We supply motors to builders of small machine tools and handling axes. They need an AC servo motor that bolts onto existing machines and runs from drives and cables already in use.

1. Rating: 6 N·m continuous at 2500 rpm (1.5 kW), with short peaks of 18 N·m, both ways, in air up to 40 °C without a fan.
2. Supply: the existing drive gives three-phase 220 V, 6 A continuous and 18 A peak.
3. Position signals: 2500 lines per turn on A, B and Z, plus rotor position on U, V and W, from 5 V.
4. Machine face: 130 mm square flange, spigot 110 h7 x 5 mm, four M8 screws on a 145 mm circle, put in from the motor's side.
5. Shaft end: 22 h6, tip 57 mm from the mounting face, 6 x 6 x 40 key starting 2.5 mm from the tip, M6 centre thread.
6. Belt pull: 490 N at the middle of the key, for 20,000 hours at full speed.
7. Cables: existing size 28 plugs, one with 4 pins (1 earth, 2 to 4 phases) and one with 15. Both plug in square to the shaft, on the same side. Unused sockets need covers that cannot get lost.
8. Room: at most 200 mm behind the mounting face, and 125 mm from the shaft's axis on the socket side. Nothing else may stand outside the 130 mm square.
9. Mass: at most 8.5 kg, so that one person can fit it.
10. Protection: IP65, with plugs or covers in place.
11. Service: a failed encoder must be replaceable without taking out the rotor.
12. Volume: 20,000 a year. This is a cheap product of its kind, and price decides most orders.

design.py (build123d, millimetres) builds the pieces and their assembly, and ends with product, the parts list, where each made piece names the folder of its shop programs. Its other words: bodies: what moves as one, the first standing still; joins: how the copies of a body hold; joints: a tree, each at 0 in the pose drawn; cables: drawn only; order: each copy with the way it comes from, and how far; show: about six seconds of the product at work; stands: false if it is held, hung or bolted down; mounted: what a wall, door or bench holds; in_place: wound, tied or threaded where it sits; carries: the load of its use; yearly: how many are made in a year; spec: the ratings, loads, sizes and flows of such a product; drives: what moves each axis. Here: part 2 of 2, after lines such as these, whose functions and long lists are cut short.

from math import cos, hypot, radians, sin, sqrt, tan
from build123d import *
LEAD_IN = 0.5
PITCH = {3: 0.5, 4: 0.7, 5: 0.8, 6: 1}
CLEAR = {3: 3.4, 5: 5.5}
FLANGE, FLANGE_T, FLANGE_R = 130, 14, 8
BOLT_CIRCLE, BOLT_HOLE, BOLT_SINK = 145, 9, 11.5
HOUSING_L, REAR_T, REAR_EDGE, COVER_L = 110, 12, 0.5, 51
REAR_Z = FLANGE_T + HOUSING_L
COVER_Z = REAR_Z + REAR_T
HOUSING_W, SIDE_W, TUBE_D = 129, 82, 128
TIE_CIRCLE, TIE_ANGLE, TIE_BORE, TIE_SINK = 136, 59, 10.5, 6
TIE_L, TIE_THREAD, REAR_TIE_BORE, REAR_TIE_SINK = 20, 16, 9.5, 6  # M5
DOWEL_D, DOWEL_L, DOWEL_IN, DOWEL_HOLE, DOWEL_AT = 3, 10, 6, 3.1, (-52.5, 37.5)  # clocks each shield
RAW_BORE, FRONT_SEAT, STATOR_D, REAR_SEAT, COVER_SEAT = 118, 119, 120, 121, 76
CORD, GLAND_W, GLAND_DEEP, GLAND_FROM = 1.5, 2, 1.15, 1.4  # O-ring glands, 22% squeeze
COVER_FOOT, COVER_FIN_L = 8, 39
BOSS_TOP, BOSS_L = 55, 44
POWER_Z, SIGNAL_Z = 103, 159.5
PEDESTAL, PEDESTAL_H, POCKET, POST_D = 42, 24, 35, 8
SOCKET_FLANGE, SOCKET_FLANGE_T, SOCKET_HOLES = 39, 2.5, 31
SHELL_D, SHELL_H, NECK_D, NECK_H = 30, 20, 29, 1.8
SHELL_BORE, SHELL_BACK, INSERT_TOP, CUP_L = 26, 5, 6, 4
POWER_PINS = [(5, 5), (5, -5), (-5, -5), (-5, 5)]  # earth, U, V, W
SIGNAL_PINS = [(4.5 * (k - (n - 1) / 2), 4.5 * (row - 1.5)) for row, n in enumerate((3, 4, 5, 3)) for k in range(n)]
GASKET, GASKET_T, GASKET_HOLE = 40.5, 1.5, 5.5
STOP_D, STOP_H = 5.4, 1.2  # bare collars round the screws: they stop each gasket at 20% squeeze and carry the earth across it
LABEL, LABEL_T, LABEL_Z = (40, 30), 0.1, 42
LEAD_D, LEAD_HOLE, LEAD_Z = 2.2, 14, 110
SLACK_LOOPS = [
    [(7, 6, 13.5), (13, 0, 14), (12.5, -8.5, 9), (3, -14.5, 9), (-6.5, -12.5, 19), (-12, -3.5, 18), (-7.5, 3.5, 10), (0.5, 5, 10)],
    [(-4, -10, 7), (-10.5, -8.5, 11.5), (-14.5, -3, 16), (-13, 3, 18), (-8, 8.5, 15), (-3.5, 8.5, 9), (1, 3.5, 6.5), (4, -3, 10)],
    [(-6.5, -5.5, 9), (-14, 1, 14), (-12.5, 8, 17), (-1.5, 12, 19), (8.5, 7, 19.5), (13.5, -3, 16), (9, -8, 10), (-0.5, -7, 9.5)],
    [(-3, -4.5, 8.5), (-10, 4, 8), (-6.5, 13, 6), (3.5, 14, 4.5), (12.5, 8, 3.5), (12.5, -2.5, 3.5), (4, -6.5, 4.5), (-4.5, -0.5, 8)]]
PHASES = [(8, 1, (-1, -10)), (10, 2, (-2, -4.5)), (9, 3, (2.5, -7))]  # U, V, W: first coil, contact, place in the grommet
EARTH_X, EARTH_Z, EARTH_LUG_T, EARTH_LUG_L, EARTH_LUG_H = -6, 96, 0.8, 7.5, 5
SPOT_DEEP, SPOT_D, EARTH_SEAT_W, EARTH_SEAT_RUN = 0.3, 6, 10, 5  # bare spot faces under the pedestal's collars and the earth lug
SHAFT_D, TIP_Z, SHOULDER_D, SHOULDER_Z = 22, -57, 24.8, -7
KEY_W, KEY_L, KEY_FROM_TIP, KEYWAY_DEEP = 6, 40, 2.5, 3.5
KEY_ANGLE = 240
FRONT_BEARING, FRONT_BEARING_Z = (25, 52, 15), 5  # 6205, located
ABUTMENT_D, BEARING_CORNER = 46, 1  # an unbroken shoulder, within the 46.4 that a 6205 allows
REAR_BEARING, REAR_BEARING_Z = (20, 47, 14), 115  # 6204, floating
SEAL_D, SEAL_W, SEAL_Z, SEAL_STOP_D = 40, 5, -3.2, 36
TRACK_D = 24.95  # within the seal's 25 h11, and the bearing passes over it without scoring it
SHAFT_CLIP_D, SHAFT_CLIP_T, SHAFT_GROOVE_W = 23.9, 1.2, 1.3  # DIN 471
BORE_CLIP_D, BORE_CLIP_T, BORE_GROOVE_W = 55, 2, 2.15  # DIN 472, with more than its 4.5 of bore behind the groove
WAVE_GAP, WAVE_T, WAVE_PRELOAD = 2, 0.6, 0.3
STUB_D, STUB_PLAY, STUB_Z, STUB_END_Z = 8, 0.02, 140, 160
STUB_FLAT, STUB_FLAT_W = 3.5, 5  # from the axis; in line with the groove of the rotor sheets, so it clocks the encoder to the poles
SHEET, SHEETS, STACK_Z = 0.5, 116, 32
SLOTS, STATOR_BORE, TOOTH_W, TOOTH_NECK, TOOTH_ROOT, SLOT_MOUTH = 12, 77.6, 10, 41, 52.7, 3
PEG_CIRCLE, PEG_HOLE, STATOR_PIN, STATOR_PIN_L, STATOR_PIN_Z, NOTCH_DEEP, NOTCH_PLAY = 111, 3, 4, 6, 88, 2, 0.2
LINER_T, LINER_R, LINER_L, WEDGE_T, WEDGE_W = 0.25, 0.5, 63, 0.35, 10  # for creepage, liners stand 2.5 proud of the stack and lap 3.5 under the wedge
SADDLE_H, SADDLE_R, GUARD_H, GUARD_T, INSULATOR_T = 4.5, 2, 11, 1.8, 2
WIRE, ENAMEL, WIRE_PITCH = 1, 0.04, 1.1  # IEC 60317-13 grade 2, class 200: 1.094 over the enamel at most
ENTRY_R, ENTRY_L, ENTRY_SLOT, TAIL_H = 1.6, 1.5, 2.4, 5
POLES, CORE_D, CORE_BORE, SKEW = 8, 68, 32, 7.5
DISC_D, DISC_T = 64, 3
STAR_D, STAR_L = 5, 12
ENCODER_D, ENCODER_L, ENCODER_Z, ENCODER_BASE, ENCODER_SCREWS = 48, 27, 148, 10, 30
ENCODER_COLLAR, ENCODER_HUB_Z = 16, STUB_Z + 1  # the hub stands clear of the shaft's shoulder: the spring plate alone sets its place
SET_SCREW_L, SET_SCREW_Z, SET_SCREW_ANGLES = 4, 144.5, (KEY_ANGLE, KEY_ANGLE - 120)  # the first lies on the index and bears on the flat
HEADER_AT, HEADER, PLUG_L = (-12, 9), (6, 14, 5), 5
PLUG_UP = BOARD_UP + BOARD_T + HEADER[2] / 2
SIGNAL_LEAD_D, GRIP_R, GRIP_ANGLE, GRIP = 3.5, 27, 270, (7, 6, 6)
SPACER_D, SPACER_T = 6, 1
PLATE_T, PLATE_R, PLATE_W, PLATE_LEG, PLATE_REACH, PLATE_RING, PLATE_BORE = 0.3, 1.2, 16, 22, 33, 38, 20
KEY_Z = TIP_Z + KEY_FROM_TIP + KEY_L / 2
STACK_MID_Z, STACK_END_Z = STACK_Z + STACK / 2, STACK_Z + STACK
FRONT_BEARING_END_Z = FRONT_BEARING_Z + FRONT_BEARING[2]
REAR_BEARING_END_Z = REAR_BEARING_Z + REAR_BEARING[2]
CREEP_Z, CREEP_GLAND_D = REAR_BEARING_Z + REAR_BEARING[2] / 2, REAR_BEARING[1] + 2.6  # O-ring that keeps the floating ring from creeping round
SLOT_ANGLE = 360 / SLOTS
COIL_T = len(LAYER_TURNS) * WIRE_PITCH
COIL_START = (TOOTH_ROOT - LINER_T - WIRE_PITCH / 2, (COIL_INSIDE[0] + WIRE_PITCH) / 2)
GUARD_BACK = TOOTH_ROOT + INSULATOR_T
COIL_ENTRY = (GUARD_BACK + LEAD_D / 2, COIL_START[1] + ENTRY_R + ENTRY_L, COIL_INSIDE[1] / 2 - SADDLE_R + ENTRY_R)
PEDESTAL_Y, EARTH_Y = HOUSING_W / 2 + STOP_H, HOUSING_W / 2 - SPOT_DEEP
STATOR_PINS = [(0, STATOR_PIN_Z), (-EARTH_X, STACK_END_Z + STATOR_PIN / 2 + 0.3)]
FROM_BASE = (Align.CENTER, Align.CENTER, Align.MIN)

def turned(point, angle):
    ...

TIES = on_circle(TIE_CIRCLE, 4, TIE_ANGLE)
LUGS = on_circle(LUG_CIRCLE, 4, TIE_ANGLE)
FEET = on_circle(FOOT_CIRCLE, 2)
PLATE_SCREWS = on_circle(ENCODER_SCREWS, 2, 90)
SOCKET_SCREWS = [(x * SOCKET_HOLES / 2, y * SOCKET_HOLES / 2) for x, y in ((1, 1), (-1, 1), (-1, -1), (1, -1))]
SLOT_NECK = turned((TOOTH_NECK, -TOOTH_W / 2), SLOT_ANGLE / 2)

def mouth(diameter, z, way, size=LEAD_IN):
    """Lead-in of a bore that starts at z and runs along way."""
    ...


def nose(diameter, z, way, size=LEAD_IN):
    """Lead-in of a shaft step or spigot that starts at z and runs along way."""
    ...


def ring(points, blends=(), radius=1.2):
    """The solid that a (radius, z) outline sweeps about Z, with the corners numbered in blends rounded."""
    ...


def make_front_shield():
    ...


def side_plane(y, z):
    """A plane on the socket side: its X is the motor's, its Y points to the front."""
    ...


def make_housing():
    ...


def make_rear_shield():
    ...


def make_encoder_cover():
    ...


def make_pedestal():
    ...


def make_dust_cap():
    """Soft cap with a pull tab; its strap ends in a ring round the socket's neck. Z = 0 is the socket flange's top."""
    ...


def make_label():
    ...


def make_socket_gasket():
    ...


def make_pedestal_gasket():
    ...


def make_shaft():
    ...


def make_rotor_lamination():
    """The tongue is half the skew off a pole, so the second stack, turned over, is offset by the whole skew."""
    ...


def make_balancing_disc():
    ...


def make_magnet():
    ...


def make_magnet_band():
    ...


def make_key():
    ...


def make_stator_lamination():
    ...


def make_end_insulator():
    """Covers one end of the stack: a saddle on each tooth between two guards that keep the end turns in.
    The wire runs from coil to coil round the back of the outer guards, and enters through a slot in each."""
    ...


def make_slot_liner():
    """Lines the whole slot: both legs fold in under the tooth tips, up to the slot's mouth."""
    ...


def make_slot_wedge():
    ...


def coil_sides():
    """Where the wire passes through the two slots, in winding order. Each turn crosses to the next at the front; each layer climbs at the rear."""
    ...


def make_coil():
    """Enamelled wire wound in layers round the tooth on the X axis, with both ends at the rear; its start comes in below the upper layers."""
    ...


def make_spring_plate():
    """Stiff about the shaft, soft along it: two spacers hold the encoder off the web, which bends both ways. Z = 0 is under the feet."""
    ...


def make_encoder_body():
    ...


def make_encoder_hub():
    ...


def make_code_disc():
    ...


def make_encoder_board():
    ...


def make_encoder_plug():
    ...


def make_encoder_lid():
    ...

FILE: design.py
# ---- Sockets and wiring
def socket(pins, pin_d):
    """Shell, insert and key of a size 28 socket. Z = 0 is under the flange."""
    with BuildPart() as part:
        with BuildSketch():
            RectangleRounded(SOCKET_FLANGE, SOCKET_FLANGE, 3.5)
            with Locations(*SOCKET_SCREWS):
                Circle(CLEAR[3] / 2, mode=Mode.SUBTRACT)
        extrude(amount=SOCKET_FLANGE_T)
        neck = SOCKET_FLANGE_T + NECK_H
        add(ring([(0, -SHELL_BACK), (SHELL_BORE / 2, -SHELL_BACK), (SHELL_BORE / 2, 1), (NECK_D / 2, 1), (NECK_D / 2, neck), (SHELL_D / 2, neck + LEAD_IN),
                  *nose(SHELL_D, SHELL_H, -1)[::-1], *mouth(SHELL_BORE, SHELL_H, -1), (SHELL_BORE / 2, INSERT_TOP), (0, INSERT_TOP)]))
        with Locations((0, SHELL_BORE / 2, INSERT_TOP)):
            Box(2.5, 2.5, SHELL_H - INSERT_TOP - 1, align=FROM_BASE)
        with Locations(*pins):
            Hole(pin_d / 2)
    return part.part


def contact(diameter):
    with BuildPart() as part:
        with Locations((0, 0, -SHELL_BACK - CUP_L)):
            Cylinder(diameter / 2, SHELL_BACK + CUP_L + SHELL_H - 4, align=FROM_BASE)
        fillet(part.edges().sort_by(Axis.Z)[-1], 0.4 * diameter)
    return part.part


def make_power_socket():
    return socket(POWER_PINS, 3)


def make_signal_socket():
    return socket(SIGNAL_PINS, 1.5)


def make_power_contact():
    return contact(3)


def make_signal_contact():
    return contact(1.5)


def make_earth_lug():
    with BuildPart() as part:
        with BuildSketch():
            Circle(4)
            Rectangle(7, 3, align=(Align.MIN, Align.CENTER))
            Circle(2.15, mode=Mode.SUBTRACT)
        extrude(amount=EARTH_LUG_T)
        with Locations((EARTH_LUG_L, 0, 0)):  # barrel, bent upright
            Cylinder(2, EARTH_LUG_H, align=FROM_BASE)
    return part.part


def make_grommet():
    with BuildPart() as part:
        r = LEAD_HOLE / 2
        add(ring([(r - 1, 1), (r + 1, 1), (r + 1, 0), (r + 0.1, 0), (r + 0.1, -5), (r + 0.8, -5), (r - 0.3, -6.5), (r - 1, -6.5)], blends=(0,), radius=0.6))
    return part.part


def make_star_splice():
    with BuildPart() as part:
        Cylinder(STAR_D / 2, STAR_L, rotation=(90, 0, 0))
        fillet(part.edges().filter_by(GeomType.CIRCLE).sort_by(Axis.Y)[-1], 2)
    return part.part


# ---- Bearings, seals and fasteners
def bearing_inner(bore_d, outside, width):
    with BuildPart() as part:
        Cylinder((bore_d + 8.6) / 2, width, align=FROM_BASE)
        Hole(bore_d / 2)
        chamfer(part.edges().filter_by(GeomType.CIRCLE).group_by(SortBy.RADIUS)[0], BEARING_CORNER)
    return part.part


def bearing_outer(bore_d, outside, width):
    with BuildPart() as part:
        Cylinder(outside / 2, width, align=FROM_BASE)
        chamfer(part.edges().filter_by(GeomType.CIRCLE), BEARING_CORNER)
        Hole((bore_d + 9) / 2)
    return part.part


def make_front_bearing_inner():
    return bearing_inner(*FRONT_BEARING)


def make_front_bearing_outer():
    return bearing_outer(*FRONT_BEARING)


def make_rear_bearing_inner():
    return bearing_inner(*REAR_BEARING)


def make_rear_bearing_outer():
    return bearing_outer(*REAR_BEARING)


def circlip(groove, thick, wide, way):
    """way is 1 on a shaft, -1 in a bore."""
    r = groove / 2
    with BuildPart() as part:
        with BuildSketch():
            with Locations((-0.6 * (way > 0), 0)):
                Circle(max(r, r + way * wide))
            with Locations(*[turned((r + way * 2.3, 0), hand * 15) for hand in (1, -1)]):
                Circle(2.2)
            with BuildSketch(mode=Mode.SUBTRACT):
                with Locations((0.6 * (way < 0), 0)):
                    Circle(min(r, r + way * wide))
                Polygon((0, 0), turned((groove, 0), -13), turned((groove, 0), 13), align=None)
                with Locations(*[turned((r + way * 2.3, 0), hand * 15) for hand in (1, -1)]):
                    Circle(2.2, mode=Mode.SUBTRACT)
                    Circle(1)
        extrude(amount=thick)
    return part.part


def make_shaft_circlip():
    return circlip(SHAFT_CLIP_D, SHAFT_CLIP_T, 2.4, 1)


def make_bore_circlip():
    return circlip(BORE_CLIP_D, BORE_CLIP_T, 4, -1)  # as fitted; 56.2 across when free, it springs against the floor of its groove


def make_wave_washer():
    # Three waves, 3.2 high when free; drawn only a little higher than the gap that they spring in
    rise = (WAVE_GAP + WAVE_PRELOAD - WAVE_T) / 2
    rims = [Edge.make_spline([Vector(*turned((r, 0), a), rise * (1 + cos(radians(3 * a)))) for a in range(0, 360, 10)], periodic=True) for r in (19.5, 23)]
    with BuildPart() as part:
        add(Solid.extrude(Face.make_surface_from_curves(*rims), (0, 0, WAVE_T)))
    return part.part


def make_lip_seal():
    """Its open side, with the garter spring, faces out."""
    r, lip = SEAL_D / 2 + 0.1, TRACK_D / 2 - 0.05
    with BuildPart() as part:
        add(ring([(r, 0), (r, SEAL_W - 0.6), (r - 0.6, SEAL_W), (lip + 0.6, SEAL_W), (lip + 1, SEAL_W - 1.8), (lip, 1.5), (lip + 0.8, 0.5), (lip + 2.2, 0.5),
                  (lip + 2.2, SEAL_W - 1.5), (r - 1.8, SEAL_W - 1.5), (r - 1.5, 0)], blends=(8, 9), radius=0.8))
        with Locations((0, 0, 1.6)):
            Torus(lip + 2.6, 0.8)
    return part.part


def o_ring(seat):
    with BuildPart() as part:
        Torus(seat / 2 - GLAND_DEEP + CORD / 2, CORD / 2)
    return part.part


def make_front_o_ring():
    return o_ring(FRONT_SEAT)


def make_rear_o_ring():
    return o_ring(REAR_SEAT)


def make_cover_o_ring():
    return o_ring(COVER_SEAT)


def make_bearing_o_ring():
    with BuildPart() as part:
        Torus((CREEP_GLAND_D - CORD) / 2, CORD / 2)
    return part.part


def shank(size, length):
    return [(0, -length), *nose(size, -length, 1, 0.12 * size), (size / 2, 0)]


def make_cap_screw(size, length):
    head, key = {3: (5.5, 2.5), 5: (8.5, 4)}[size]
    with BuildPart() as part:
        add(ring([*shank(size, length), (head / 2, 0), *nose(head, size, -1, 0.1 * size)[::-1], (0, size)]))
        with BuildSketch(Plane.XY.offset(size)):
            RegularPolygon(key / 2, 6, major_radius=False)
        extrude(amount=-0.55 * size, mode=Mode.SUBTRACT)
    return part.part


def make_pan_screw(size, length):
    head, high = {3: (5.6, 2.4), 4: (8, 3.1)}[size]
    with BuildPart() as part:
        add(ring([*shank(size, length), (head / 2, 0), (head / 2, high), (0, high)], blends=(5,), radius=0.58 * high))
        with BuildSketch(Plane.XY.offset(high)):
            for angle in (0, 90):
                Rectangle(size, 0.22 * size, rotation=angle)
        extrude(amount=-0.6 * high, mode=Mode.SUBTRACT)
    return part.part


def make_set_screw():
    with BuildPart() as part:
        add(ring([*shank(3, SET_SCREW_L), (0, 0)]))
        with BuildSketch():
            RegularPolygon(0.75, 6, major_radius=False)
        extrude(amount=-1.5, mode=Mode.SUBTRACT)
    return part.part


def make_washer(bore_d, outside, thick):
    with BuildPart() as part:
        Cylinder(outside / 2, thick, align=FROM_BASE)
        Hole(bore_d / 2)
    return part.part


def make_pin(diameter, length):
    with BuildPart() as part:
        Cylinder(diameter / 2, length, align=FROM_BASE)
        chamfer(part.edges().filter_by(GeomType.CIRCLE), 0.3)
    return part.part


# ---- Places in the product: the motor lies on a finned side, shaft along -x, sockets toward -y
MOTOR = Plane((0, 0, FLANGE / 2), x_dir=(0, 0, 1), z_dir=(1, 0, 0)).location
OVER = Rot(180, 0, 0)
WASHER_T, SEALING_WASHER_T, EARTH_WASHER_T = 0.5, 1, 0.9


def at(z, angle=0, point=(0, 0)):
    return MOTOR * Pos(*point, z) * Rot(0, 0, angle)


def on_side(y, z):
    return MOTOR * side_plane(y, z).location


POWER_Y, SIGNAL_Y = PEDESTAL_Y + PEDESTAL_H + STOP_H, BOSS_TOP + STOP_H
POWER, SIGNAL = on_side(POWER_Y, POWER_Z), on_side(SIGNAL_Y, SIGNAL_Z)
UNDER = Pos(0, 0, -(GASKET_T + STOP_H) / 2)
EARTH = on_side(EARTH_Y, EARTH_Z) * Pos(EARTH_X, 0)
GLAND_MID = GLAND_FROM + GLAND_W / 2
SET_SCREW_TIPS = (STUB_FLAT, (STUB_D - STUB_PLAY) / 2)
TEETH = [k * SLOT_ANGLE for k in range(SLOTS)]
STAR_Z = STACK_END_Z + SADDLE_H + COIL_T + STAR_D / 2
COIL_FINISH = coil_sides()[-1]
LAST_COILS, STAR_COIL = (11, 0, 1), 9
STAR_R, STAR_ANGLE = COIL_FINISH[0] + 2 * WIRE_PITCH, TEETH[STAR_COIL]

if __name__ == "__main__":
    stator_sheet, rotor_sheet, magnet, disc = make_stator_lamination(), make_rotor_lamination(), make_magnet(), make_balancing_disc()
    insulator, liner, wedge, coil = make_end_insulator(), make_slot_liner(), make_slot_wedge(), make_coil()
    cap, gasket, power_contact, signal_contact = make_dust_cap(), make_socket_gasket(), make_power_contact(), make_signal_contact()
    tie_screw, foot_screw, set_screw = make_cap_screw(5, TIE_L), make_cap_screw(3, 8), make_set_screw()
    long_screw, cover_screw, socket_screw, plate_screw = (make_pan_screw(3, length) for length in (35, 14, 10, 6))
    washer, spacer, dowel = make_washer(3.2, 7, WASHER_T), make_washer(3.2, SPACER_D, SPACER_T), make_pin(DOWEL_D, DOWEL_L)
    sealing_washer, stator_pin = make_washer(3.6, 7.5, SEALING_WASHER_T), make_pin(STATOR_PIN, STATOR_PIN_L)
    assembly = Compound(children=[
        at(FLANGE_T) * make_housing(),  # Housing-1
        at(0) * make_front_shield(),  # Front shield-1
        at(REAR_Z) * make_rear_shield(),  # Rear shield-1
        at(COVER_Z) * make_encoder_cover(),  # Encoder cover-1
        *[at(TIE_SINK, 0, p) * OVER * tie_screw for p in TIES],  # Shield screw
        *[at(COVER_Z - REAR_TIE_SINK, 0, p) * tie_screw for p in TIES],  # Shield screw
        *[at(z, 0, DOWEL_AT) * dowel for z in (FLANGE_T + DOWEL_IN - DOWEL_L, REAR_Z - DOWEL_IN)],  # Dowel
        *[at(COVER_Z + COVER_FOOT, 0, p) * cover_screw for p in LUGS],  # Cover screw
        at(FLANGE_T + GLAND_MID) * make_front_o_ring(),  # Front O-ring-1
        at(REAR_Z - GLAND_MID) * make_rear_o_ring(),  # Rear O-ring-1
        at(COVER_Z + GLAND_MID) * make_cover_o_ring(),  # Cover O-ring-1
        at(CREEP_Z) * make_bearing_o_ring(),  # Bearing O-ring-1
        *[at(STACK_Z + k * SHEET) * stator_sheet for k in range(SHEETS)],  # Stator lamination
        at(STACK_Z) * OVER * insulator,  # End insulator-1
        at(STACK_END_Z) * insulator,  # End insulator-2
        *[at(STACK_MID_Z, a + SLOT_ANGLE / 2) * liner for a in TEETH],  # Slot liner
        *[at(STACK_MID_Z, a) * coil for a in TEETH],  # Coil
        *[at(0, a + SLOT_ANGLE / 2 - 90) * side_plane(SLOT_NECK[0] + LINER_T, STACK_MID_Z).location * wedge for a in TEETH],  # Slot wedge
        at(STAR_Z, STAR_ANGLE) * Pos(STAR_R, 0) * OVER * make_star_splice(),  # Star splice-1
        *[on_side(HOUSING_W / 2 - STATOR_PIN_L, z) * Pos(x, 0) * stator_pin for x, z in STATOR_PINS],  # Stator pin
        at(0, KEY_ANGLE) * make_shaft(),  # Shaft-1
        at(KEY_Z, KEY_ANGLE) * Pos(SHAFT_D / 2 - KEYWAY_DEEP, 0) * make_key(),  # Key-1
        *[at(STACK_Z + k * SHEET, KEY_ANGLE) * rotor_sheet for k in range(SHEETS // 2)],  # Rotor lamination
        *[at(STACK_MID_Z + (k + 1) * SHEET, KEY_ANGLE) * OVER * rotor_sheet for k in range(SHEETS // 2)],  # Rotor lamination
        *[at(STACK_Z, KEY_ANGLE + SKEW / 2 + k * 360 / POLES) * magnet for k in range(POLES)],  # Magnet
        *[at(STACK_MID_Z, KEY_ANGLE - SKEW / 2 + k * 360 / POLES) * magnet for k in range(POLES)],  # Magnet
        at(STACK_Z) * make_magnet_band(),  # Magnet band-1
        *[at(z) * disc for z in (STACK_Z - DISC_T, STACK_END_Z)],  # Balancing disc
        at(FRONT_BEARING_Z) * make_front_bearing_inner(),  # Front bearing inner-1
        at(FRONT_BEARING_Z) * make_front_bearing_outer(),  # Front bearing outer-1
        at(REAR_BEARING_Z) * make_rear_bearing_inner(),  # Rear bearing inner-1
        at(REAR_BEARING_Z) * make_rear_bearing_outer(),  # Rear bearing outer-1
        at(FRONT_BEARING_Z - SHAFT_CLIP_T) * make_shaft_circlip(),  # Shaft circlip-1
        at(FRONT_BEARING_END_Z) * make_bore_circlip(),  # Bore circlip-1
        at(REAR_BEARING_END_Z - WAVE_PRELOAD / 2) * make_wave_washer(),  # Wave washer-1
        at(SEAL_Z) * make_lip_seal(),  # Lip seal-1
        at(COVER_Z) * make_spring_plate(),  # Spring plate-1
        at(ENCODER_Z) * make_encoder_body(),  # Encoder body-1
        at(ENCODER_Z) * make_encoder_hub(),  # Encoder hub-1
        at(ENCODER_Z) * make_code_disc(),  # Code disc-1
        at(ENCODER_Z) * make_encoder_board(),  # Encoder board-1
        at(ENCODER_Z) * make_encoder_lid(),  # Encoder lid-1
        at(ENCODER_Z) * make_encoder_plug(),  # Encoder plug-1
        *[at(SET_SCREW_Z, a) * Pos(tip + SET_SCREW_L, 0) * Rot(0, 90, 0) * set_screw for a, tip in zip(SET_SCREW_ANGLES, SET_SCREW_TIPS)],  # Set screw
        *[at(ENCODER_Z - SPACER_T, 0, p) * spacer for p in PLATE_SCREWS],  # Encoder spacer
        *[at(ENCODER_Z - SPACER_T - PLATE_T, 0, p) * OVER * plate_screw for p in PLATE_SCREWS],  # Plate screw
        *[at(COVER_Z + PLATE_T + WASHER_T, 0, p) * foot_screw for p in FEET],  # Foot screw
        on_side(PEDESTAL_Y, POWER_Z) * UNDER * make_pedestal_gasket(),  # Pedestal gasket-1
        on_side(PEDESTAL_Y, POWER_Z) * make_pedestal(),  # Pedestal-1
        *[place * UNDER * gasket for place in (POWER, SIGNAL)],  # Socket gasket
        POWER * make_power_socket(),  # Power socket-1
        *[POWER * Pos(*p) * power_contact for p in POWER_PINS],  # Power contact
        SIGNAL * make_signal_socket(),  # Signal socket-1
        *[SIGNAL * Pos(*p) * signal_contact for p in SIGNAL_PINS],  # Signal contact
        *[POWER * Pos(*p, SOCKET_FLANGE_T) * sealing_washer for p in SOCKET_SCREWS],  # Sealing washer
        *[SIGNAL * Pos(*p, SOCKET_FLANGE_T) * washer for p in SOCKET_SCREWS],  # Washer
        *[at(COVER_Z + PLATE_T, 0, p) * washer for p in FEET],  # Washer
        *[POWER * Pos(*p, SOCKET_FLANGE_T + SEALING_WASHER_T) * long_screw for p in SOCKET_SCREWS],  # Pedestal screw
        *[SIGNAL * Pos(*p, SOCKET_FLANGE_T + WASHER_T) * socket_screw for p in SOCKET_SCREWS],  # Socket screw
        *[place * Pos(0, 0, SOCKET_FLANGE_T) * cap for place in (POWER, SIGNAL)],  # Dust cap
        on_side(HOUSING_W / 2, LEAD_Z) * make_grommet(),  # Grommet-1
        EARTH * make_earth_lug(),  # Earth lug-1
        EARTH * Pos(0, 0, EARTH_LUG_T) * make_washer(4.1, 7.6, EARTH_WASHER_T),  # Earth washer-1
        EARTH * Pos(0, 0, EARTH_LUG_T + EARTH_WASHER_T) * make_pan_screw(4, 6),  # Earth screw-1
        on_side(HOUSING_W / 2, LABEL_Z) * Rot(0, 0, 90) * make_label(),  # Label-1
    ])


def copies(name, last, first=1):
    return [f"{name}-{k}" for k in range(first, last + 1)]


def made(folder, material, finish, **more):
    return {"folder": folder, "material": material, "finish": finish, **more}


def bought(name, material, finish, grams, **more):
    return {"bought": name, "material": material, "finish": finish, "grams": grams, **more}


def put(names, way, travel):
    return {"put": [names] if isinstance(names, str) else names, "from": way, "travel": travel}


def outward(angle):
    x, y = turned((1, 0), angle)
    return [0, -y, x]


def via(point, way):
    """A cable's point and heading, given in the motor's own axes."""
    return ["frame", [point[2], -point[1], point[0] + FLANGE / 2], [way[2], -way[1], way[0]]]


def round_at(radius, angle, z, hand=1, climb=0):
    """On a circle about the shaft; climb is in mm a degree."""
    return via((*turned((radius, 0), angle), z), (*turned((0, hand), angle), hand * climb / radians(radius)))


def tail(coil):
    return via((*turned(COIL_FINISH, TEETH[coil]), STACK_END_Z + TAIL_H), (0, 0, 1))


def entry(coil, hand):
    return via((*turned(COIL_ENTRY[:2], TEETH[coil]), STACK_MID_Z + COIL_ENTRY[2]), (*turned((0, hand), TEETH[coil]), 0))


def ramp(coil, diameter, teeth, hand):
    """Round the back of so many guards, climbing from a coil's entry. All ramps run side by side, so no two phases touch."""
    radius, z = hypot(GUARD_BACK, TOOTH_W) + diameter / 2, STACK_MID_Z + COIL_ENTRY[2]
    points = [round_at(radius, TEETH[coil] + (k + 1 / 3) * SLOT_ANGLE, z + k * RAMP_STEP, hand, RAMP_STEP / SLOT_ANGLE) for k in range(1, teeth + 1)]
    return [entry(coil, hand), *points][::hand]


def cup(y, z, pin):
    return via((pin[0], y - SHELL_BACK - CUP_L, z - pin[1]), (0, 1, 0))


def crossover(coil):
    """The uncut wire from a coil's finish, out between two guards and down to the entry of the next coil of its phase."""
    angle, z = TEETH[coil] - SLOT_ANGLE / 2 + 1, STACK_MID_Z + COIL_ENTRY[2] + 2 * RAMP_STEP
    return [tail(coil), via((*turned((COIL_START[0], 0), angle), z), (*turned((1, 0), angle), 0)), *ramp(coil - 3, WIRE_PITCH, 2, -1)]


def star_lead(coil, lane):
    passed = (coil - STAR_COIL) % SLOTS - 1
    into = via((*turned((STAR_R, STAR_L / 2), STAR_ANGLE), STAR_Z), (*turned((0, -1), STAR_ANGLE), 0))
    return [tail(coil), *[round_at(lane, TEETH[coil - k - 1], STAR_Z, -1) for k in range(passed)], into]


def slack_loop(start, pin):
    """From a place on the pedestal's floor through the lead's slack to its solder cup."""
    places = [start, *SLACK_LOOPS[pin], (*POWER_PINS[pin], POWER_Y - SHELL_BACK - CUP_L - HOUSING_W / 2)]
    points = [Vector(x, HOUSING_W / 2 + high, POWER_Z - y) for x, y, high in places]
    ways = [((b - a).normalized() + (c - b).normalized()).normalized() for a, b, c in zip(points, points[1:], points[2:])]
    return [via(tuple(point), tuple(way)) for point, way in zip(points, [(0, 1, 0), *ways, (0, 1, 0)])]


def phase_lead(coil, pin, place):
    """From the start of a phase, round the guards, over the end turns and out through the grommet."""
    x, z = place[0], POWER_Z - place[1]
    return [*ramp(coil, LEAD_D, SLOTS + 1 - coil, 1), via((x + 14, 45, z - 1), (-1, 0, 0.1)), via((x, 57, z), (0, 1, 0)), *slack_loop((*place, 0), pin)]


RAMP_STEP, STAR_LANES = 2.7, (47, 49, 51)
FRONT, REAR, SIDE = [-1, 0, 0], [1, 0, 0], [0, -1, 0]
ENCODER = "incremental optical encoder 48 mm, 8 mm hollow shaft, 2500 lines, ABZ and UVW, 5 V 0.15 A, with lead grip"
ENCODER_PARTS = ["Encoder body-1", "Encoder hub-1", "Code disc-1", "Encoder board-1", "Encoder lid-1"]
FRONT_BEARING_UNIT = "ball bearing 6205-2RS C3, sealed and greased for life"
REAR_BEARING_UNIT = "ball bearing 6204-2RS C3, sealed and greased for life"
POWER_SOCKET = "YD28 flange socket, 4 pins, 500 V 25 A, flange bare underneath"
SIGNAL_SOCKET = "YD28 flange socket, 15 pins, 5 A, flange bare underneath"
STATOR_SHEETS, ROTOR_SHEETS = copies("Stator lamination", SHEETS), copies("Rotor lamination", SHEETS)
SEATED_SHEETS = STATOR_SHEETS[:round((STATOR_PIN_Z - STACK_Z) / SHEET)]
PLUG_Z, SLACK_R = ENCODER_Z + PLUG_UP, 31

product = {
    "name": "130 mm flange AC servo motor, 6 N m, 2500 rpm",
    "yearly": 20000,
    "pieces": {
        "Housing": made("housing", "aluminium 6063-T6", "black paint"),
        "Front shield": made("front_shield", "aluminium A380", "black paint"),  # mounting face and spigot stay bright
        "Rear shield": made("rear_shield", "aluminium A380", "black paint"),
        "Encoder cover": made("encoder_cover", "aluminium A380", "black paint"),
        "Pedestal": made("pedestal", "aluminium A380", "black paint"),
        "Shaft": made("shaft", "steel C45", "steel"),
        "Stator lamination": made("stator_lamination", "steel DC01", "steel"),
        "Rotor lamination": made("rotor_lamination", "steel DC01", "steel"),
        "Balancing disc": made("balancing_disc", "stainless steel 304", "stainless steel"),
        "End insulator": made("end_insulator", "PBT-GF30 V0", "white plastic"),
        "Slot liner": made("slot_liner", "PET", "white plastic"),
        "Slot wedge": made("slot_wedge", "PET", "white plastic"),
        "Coil": made("coil", "copper", "copper", flexible=True),  # 6.8 m of soft 1 mm enamelled wire, needle wound on its tooth
        "Spring plate": made("spring_plate", "stainless spring steel 301", "stainless steel"),
        "Dust cap": made("dust_cap", "rubber NBR", "black rubber"),
        "Socket gasket": made("socket_gasket", "rubber NBR", "black rubber"),
        "Pedestal gasket": made("pedestal_gasket", "rubber NBR", "black rubber"),
        "Label": made("label", "PET", "white plastic"),  # self-adhesive film
        "Magnet": bought("NdFeB arc magnet N35SH, 25 x 29 x 4", "NdFeB", "nickel", 17.4),
        "Magnet band": bought("epoxy glass banding tape 0.25 x 58", "glass fibre", "#c9b27c plastic", 7),
        "Key": bought("DIN 6885 A parallel key 6x6x40, with a jacking hole", "steel C45", "steel", 11),
        "Front bearing inner": bought(FRONT_BEARING_UNIT, "bearing steel 100Cr6", "steel", 40),
        "Front bearing outer": bought(FRONT_BEARING_UNIT, "bearing steel 100Cr6", "steel", 90),  # with balls, cage and both seals
        "Rear bearing inner": bought(REAR_BEARING_UNIT, "bearing steel 100Cr6", "steel", 32),
        "Rear bearing outer": bought(REAR_BEARING_UNIT, "bearing steel 100Cr6", "steel", 75),  # with balls, cage and both seals
        "Shaft circlip": bought("DIN 471 circlip 25x1.2", "spring steel", "blackened steel", 2, flexible=True),
        "Bore circlip": bought("DIN 472 circlip 52x2", "spring steel", "blackened steel", 9, flexible=True),
        "Wave washer": bought("wave spring washer 39 x 46 x 0.6 for a 6204 bearing", "spring steel", "blackened steel", 2.2, flexible=True),  # about 100 N as fitted
        "Lip seal": bought("radial shaft lip seal 25x40x5 NBR", "rubber NBR", "black rubber", 6),
        "Front O-ring": {"bought": "ORING 116x1.5", "material": "rubber NBR"},
        "Rear O-ring": {"bought": "ORING 118x1.5", "material": "rubber NBR"},
        "Cover O-ring": {"bought": "ORING 73x1.5", "material": "rubber NBR"},
        "Bearing O-ring": {"bought": "ORING 46.5x1.5", "material": "rubber NBR"},
        "Encoder body": bought(ENCODER, "aluminium", "aluminium", 55, threads=[
            {"male": False, "d": 3, "pitch": PITCH[3], "from": [*p, 0], "to": [*p, 7]} for p in PLATE_SCREWS]),
        "Encoder hub": bought(ENCODER, "stainless steel", "stainless steel", 17, threads=[
            {"male": False, "d": 3, "pitch": PITCH[3], "from": [*turned((ENCODER_COLLAR / 2, 0), a), SET_SCREW_Z - ENCODER_Z],
             "to": [*turned((STUB_D / 2, 0), a), SET_SCREW_Z - ENCODER_Z]} for a in SET_SCREW_ANGLES]),
        "Code disc": bought(ENCODER, "glass", "clear", 3),
        "Encoder board": bought(ENCODER, "FR4", "green plastic", 7),
        "Encoder lid": bought(ENCODER, "PC", "dark grey plastic", 7),
        "Encoder plug": bought("keyed crimp plug, 15 ways in two rows, 1.25 mm pitch", "PA6", "white plastic", 0.5),
        "Power socket": bought(POWER_SOCKET, "zinc", "black paint", 42),
        "Power contact": bought(POWER_SOCKET, "brass", "brass", 1.5),
        "Signal socket": bought(SIGNAL_SOCKET, "zinc", "black paint", 42),
        "Signal contact": bought(SIGNAL_SOCKET, "brass", "brass", 0.4),
        "Star splice": bought("crimp splice 2.5 mm2 in a closed silicone glass sleeve, class H 180 C", "copper", "white plastic", 1),
        "Earth lug": bought("ring terminal M4, 1.5 mm2", "copper", "tin", 1),
        "Grommet": bought("rubber grommet, 14 hole, 12 bore, 5 wall", "rubber NBR", "black rubber", 0.5),
        "Shield screw": {"bought": f"ISO4762 M5x{TIE_L}", "finish": "zinc steel"},
        "Foot screw": {"bought": "ISO4762 M3x8", "finish": "zinc steel"},
        "Cover screw": {"bought": "ISO7045 M3x14", "finish": "zinc steel"},
        "Pedestal screw": {"bought": "ISO7045 M3x35", "finish": "zinc steel"},
        "Socket screw": {"bought": "ISO7045 M3x10", "finish": "zinc steel"},
        "Plate screw": {"bought": "ISO7045 M3x6", "finish": "zinc steel"},
        "Earth screw": {"bought": "ISO7045 M4x6", "finish": "zinc steel"},
        "Set screw": {"bought": "ISO4026 M3x4"},
        "Washer": {"bought": "ISO7089 M3"},
        "Encoder spacer": bought("spacer washer 3.2 x 6 x 1", "stainless steel", "stainless steel", 0.2),
        "Sealing washer": bought("bonded sealing washer 3.6 x 7.5 x 1", "steel", "zinc steel", 0.3),  # an NBR lip in its bore seals the screw
        "Earth washer": bought("DIN 127 spring lock washer 4.1 x 7.6 x 0.9", "spring steel", "zinc steel", 0.2),  # split, and pressed flat

        "Dowel": {"bought": f"ISO2338 {DOWEL_D}x{DOWEL_L}"},
        "Stator pin": {"bought": f"ISO2338 {STATOR_PIN}x{STATOR_PIN_L}"},
    },
    "bodies": {
        "frame": ["Housing-1"],
        "rotor": ["Shaft-1", "Key-1", *ROTOR_SHEETS, *copies("Magnet", 2 * POLES), "Magnet band-1", *copies("Balancing disc", 2), "Front bearing inner-1",
                  "Rear bearing inner-1", "Shaft circlip-1", "Encoder hub-1", "Code disc-1", *copies("Set screw", 2)],
    },
    "joints": [{"name": "shaft", "type": "hinge", "on": "frame", "moves": "rotor", "at": [0, 0, FLANGE / 2], "axis": [1, 0, 0]}],
    "drives": [{"joint": "shaft", "by": ["Coil-1", "Magnet-1"], "rated": 6, "peak": 18, "speed": 15000, "brake": False}],
    # Every screw but the earth screw is set with thread locker, which also seals the pedestal's four threads
    "joins": [
        *[[a, b, "glue"] for stack in (STATOR_SHEETS, ROTOR_SHEETS) for a, b in zip(stack, stack[1:])],
        *[[sheet, "Housing-1", "press"] for sheet in SEATED_SHEETS],  # shrunk in as one stack, with retaining compound
        *[[sheet, "Shaft-1", "press"] for sheet in ROTOR_SHEETS],
        ["End insulator-1", STATOR_SHEETS[0], "glue"], ["End insulator-2", STATOR_SHEETS[-1], "glue"],
        *[[name, STATOR_SHEETS[SHEETS // 2], "glue"] for name in copies("Slot liner", SLOTS)],
        *[[wedge, liner, "glue"] for wedge, liner in zip(copies("Slot wedge", SLOTS), copies("Slot liner", SLOTS))],
        *[[coil, liner, "glue"] for coil, liner in zip(copies("Coil", SLOTS), copies("Slot liner", SLOTS))],
        ["Star splice-1", f"Coil-{STAR_COIL + 1}", "glue"],
        *[[name, ROTOR_SHEETS[SHEETS // 4], "glue"] for name in copies("Magnet", POLES)],
        *[[name, ROTOR_SHEETS[-SHEETS // 4], "glue"] for name in copies("Magnet", 2 * POLES, POLES + 1)],
        ["Magnet band-1", "Magnet-1", "glue"],
        ["Balancing disc-1", ROTOR_SHEETS[0], "glue"], ["Balancing disc-2", ROTOR_SHEETS[-1], "glue"],
        *[[name, "Shaft-1", "press"] for name in ("Key-1", "Balancing disc-1", "Balancing disc-2", "Front bearing inner-1", "Rear bearing inner-1")],
        *[[name, "Housing-1", "press"] for name in ("Dowel-1", "Dowel-2", "Stator pin-1", "Stator pin-2", "Grommet-1")],
        ["Lip seal-1", "Front shield-1", "press"],
        ["Rear bearing outer-1", "Bearing O-ring-1", "press"],  # held against turning, but free to slide as the shaft warms
        ["Encoder plug-1", "Encoder board-1", "press"],  # a friction lock, pulled by hand once the cover is lifted
        ["Dust cap-1", "Power socket-1", "press"], ["Dust cap-2", "Signal socket-1", "press"],
        ["Label-1", "Housing-1", "glue"],
    ],
    # Power: the drive in its own cabinet gives 3 x 220 V, 6 A rated and 18 A peak, to pins 2, 3 and 4 (U, V, W) of the 25 A power socket.
    #   Leads of 1.5 mm2 in FEP (200 C) reach the three phases; each is four coils in series, ending in the star splice. Pin 1 is earth, on its own screw.
    # Encoder: the drive gives 5 V, 0.15 A on pins 2 and 3 of the signal socket and reads A, B, Z (4 to 9) and U, V, W (10 to 15); pin 1 is the screen.
    # The earth lug lies on a bare spot face of the housing. Four more take the pedestal's bare collars, whose upper ends bear on the socket's flange.
    #   Shields, cover and signal socket are earthed through their masked, screwed joint faces and collars.
    # There is no brake, fan or heat sensor. The mains breaker and the overcurrent and overload trips are the drive's.
    # The stop button is at the drive too: it takes away enable and opens the mains contactor.
    # Each phase is wound from one wire, so the winding has four joints: three brazed and sleeved to the leads, and the star splice.
    # Leads and splice are laced to the guards with glass cord and varnished
    "cables": [
        *[{"d": LEAD_D, "finish": colour, "through": phase_lead(*phase)} for phase, colour in zip(PHASES, ("brown plastic", "blue plastic", "black plastic"))],
        {"d": LEAD_D, "finish": "#9acd32 plastic", "through": slack_loop((EARTH_X + EARTH_LUG_L, POWER_Z - EARTH_Z, EARTH_LUG_H - SPOT_DEEP), 0)},
        *[{"d": WIRE_PITCH, "finish": "copper", "through": crossover(k)} for k in range(SLOTS) if k not in LAST_COILS],
        *[{"d": 1.6, "finish": "white plastic", "through": star_lead(k, lane)} for k, lane in zip(LAST_COILS, STAR_LANES)],
        {"d": SIGNAL_LEAD_D, "finish": "black rubber", "through": [
            via((HEADER_AT[0] - (HEADER[0] + PLUG_L) / 2, HEADER_AT[1], PLUG_Z), (-1, 0, 0)), round_at(SLACK_R, 195, PLUG_Z),
            round_at(GRIP_R, GRIP_ANGLE, PLUG_Z), *[round_at(SLACK_R, a, PLUG_Z) for a in (-30, 15, 60)]]},
        *[{"d": 0.8, "finish": "grey plastic", "through": [round_at(SLACK_R, 60, PLUG_Z), cup(SIGNAL_Y, SIGNAL_Z, pin)]} for pin in SIGNAL_PINS],
    ],
    "order": [
        {"put": ["Housing-1"]},
        {"group": "stator", "steps": [
            {"put": STATOR_SHEETS[:1]},
            *[put(sheet, REAR, 5) for sheet in STATOR_SHEETS[1:]],
            put(copies("Slot liner", SLOTS), REAR, 68),
            put("End insulator-1", FRONT, 15),
            put("End insulator-2", REAR, 15),
            {"put": copies("Coil", SLOTS), "in_place": "wound"},
            put(copies("Slot wedge", SLOTS), REAR, 78),
            put("Star splice-1", REAR, 15)]},
        put("Stator pin-1", SIDE, 15),
        put("@stator", REAR, 118),  # into the housing at 150 C, turned in the relief until its notch drops over the pin
        put(["Stator pin-2", "Grommet-1"], SIDE, 15),
        put("Dowel-1", FRONT, 15),
        put("Dowel-2", REAR, 15),
        {"group": "rotor", "steps": [
            {"put": ["Shaft-1"]},
            put("Balancing disc-2", FRONT, 158),
            *[put(sheet, FRONT, 158) for sheet in ROTOR_SHEETS[::-1]],  # pressed on as two bonded stacks
            put("Balancing disc-1", FRONT, 100),
            *[put(f"Magnet-{row * POLES + k + 1}", outward(KEY_ANGLE + (0.5 - row) * SKEW + k * 360 / POLES), 15) for row in (0, 1) for k in range(POLES)],
            {"put": ["Magnet band-1"], "in_place": "wound"},
            put(["Rear bearing inner-1", "Rear bearing outer-1"], REAR, 55)]},
        {"group": "front end", "steps": [
            {"put": ["Front shield-1"]},
            put(["Front bearing inner-1", "Front bearing outer-1"], REAR, 30),
            put("Bore circlip-1", REAR, 15),
            put("Front O-ring-1", REAR, 20),
            put("@rotor", REAR, 100),
            put("Shaft circlip-1", FRONT, 75)]},
        put("@front end", FRONT, 158),
        put(copies("Shield screw", 4), FRONT, 35),
        {"group": "rear end", "steps": [
            {"put": ["Rear shield-1"]},
            put("Wave washer-1", FRONT, 25),
            put(["Bearing O-ring-1", "Rear O-ring-1"], FRONT, 15),
            put("Cover O-ring-1", REAR, 15)]},
        put("@rear end", REAR, 55),
        put(copies("Shield screw", 8, 5), REAR, 35),
        put("Lip seal-1", FRONT, 70),
        put("Earth lug-1", SIDE, 15),
        put("Earth washer-1", SIDE, 15),
        put("Earth screw-1", SIDE, 15),
        put("Pedestal gasket-1", SIDE, 15),
        put("Pedestal-1", SIDE, 15),
        put("Socket gasket-1", SIDE, 15),
        put(["Power socket-1", *copies("Power contact", len(POWER_PINS))], SIDE, 40),  # soldered while held this far out
        put(copies("Sealing washer", 4), SIDE, 25),
        put(copies("Pedestal screw", 4), SIDE, 60),
        {"group": "encoder", "steps": [
            {"put": ENCODER_PARTS},
            put(copies("Encoder spacer", 2), FRONT, 15),
            put("Spring plate-1", FRONT, 15),
            put(copies("Plate screw", 2), FRONT, 25)]},
        put("@encoder", REAR, 35),
        put(copies("Washer", 6, 5), REAR, 45),
        put(copies("Foot screw", 2), REAR, 50),
        # The hub is locked after the feet, so that the plate is left unstrained; the screw on the flat goes first
        *[put(f"Set screw-{k + 1}", outward(a), 70) for k, a in enumerate(SET_SCREW_ANGLES)],
        # Phasing: direct current from U to V holds the rotor on a pole; the feet are eased, turned in their slots to the edge of U and Z, and tightened
        {"group": "cover", "steps": [
            {"put": ["Encoder cover-1"]},
            put("Socket gasket-2", SIDE, 20),
            # Socket, lead and plug come soldered and tested; the plug goes through the boss first
            put(["Signal socket-1", *copies("Signal contact", len(SIGNAL_PINS))], SIDE, 25),
            put(copies("Washer", 4), SIDE, 25),
            put(copies("Socket screw", 4), SIDE, 35)]},
        put("Encoder plug-1", outward(180), 20),  # with the cover held just behind the encoder; the lead is then snapped into its grip
        put("@cover", REAR, 50),
        put(copies("Cover screw", 4), REAR, 60),
        put("Key-1", outward(KEY_ANGLE), 15),
        put("Label-1", SIDE, 15),
        put(copies("Dust cap", 2), SIDE, 25),
    ],
    "show": [{"move": {"shaft": 180}, "seconds": 1}, {"move": {"shaft": 90}, "seconds": 0.7}, {"move": {"shaft": 1530}, "seconds": 3, "steady": True},
             {"move": {"shaft": 1080}, "seconds": 1.3}],
    "stands": False,
    "mounted": ["Front shield-1"],
    "carries": [{"on": ["Shaft-1"], "newtons": 490}],
    "spec": {
        "size": [COVER_Z + COVER_L - TIP_Z, None, FLANGE], "grams": 8100, "volts": 220, "watts": 1500, "ip": 65,
        "mates": [["Front shield-1", f"PCD {BOLT_CIRCLE}"], ["Shaft-1", "M6"]],
        "loads": [{"joint": "shaft", "newton_metres": 18}, {"on": "Shaft-1", "newtons": 490, "way": [0, 0, -1], "at": [KEY_Z, 0, FLANGE / 2]}],
    },
}
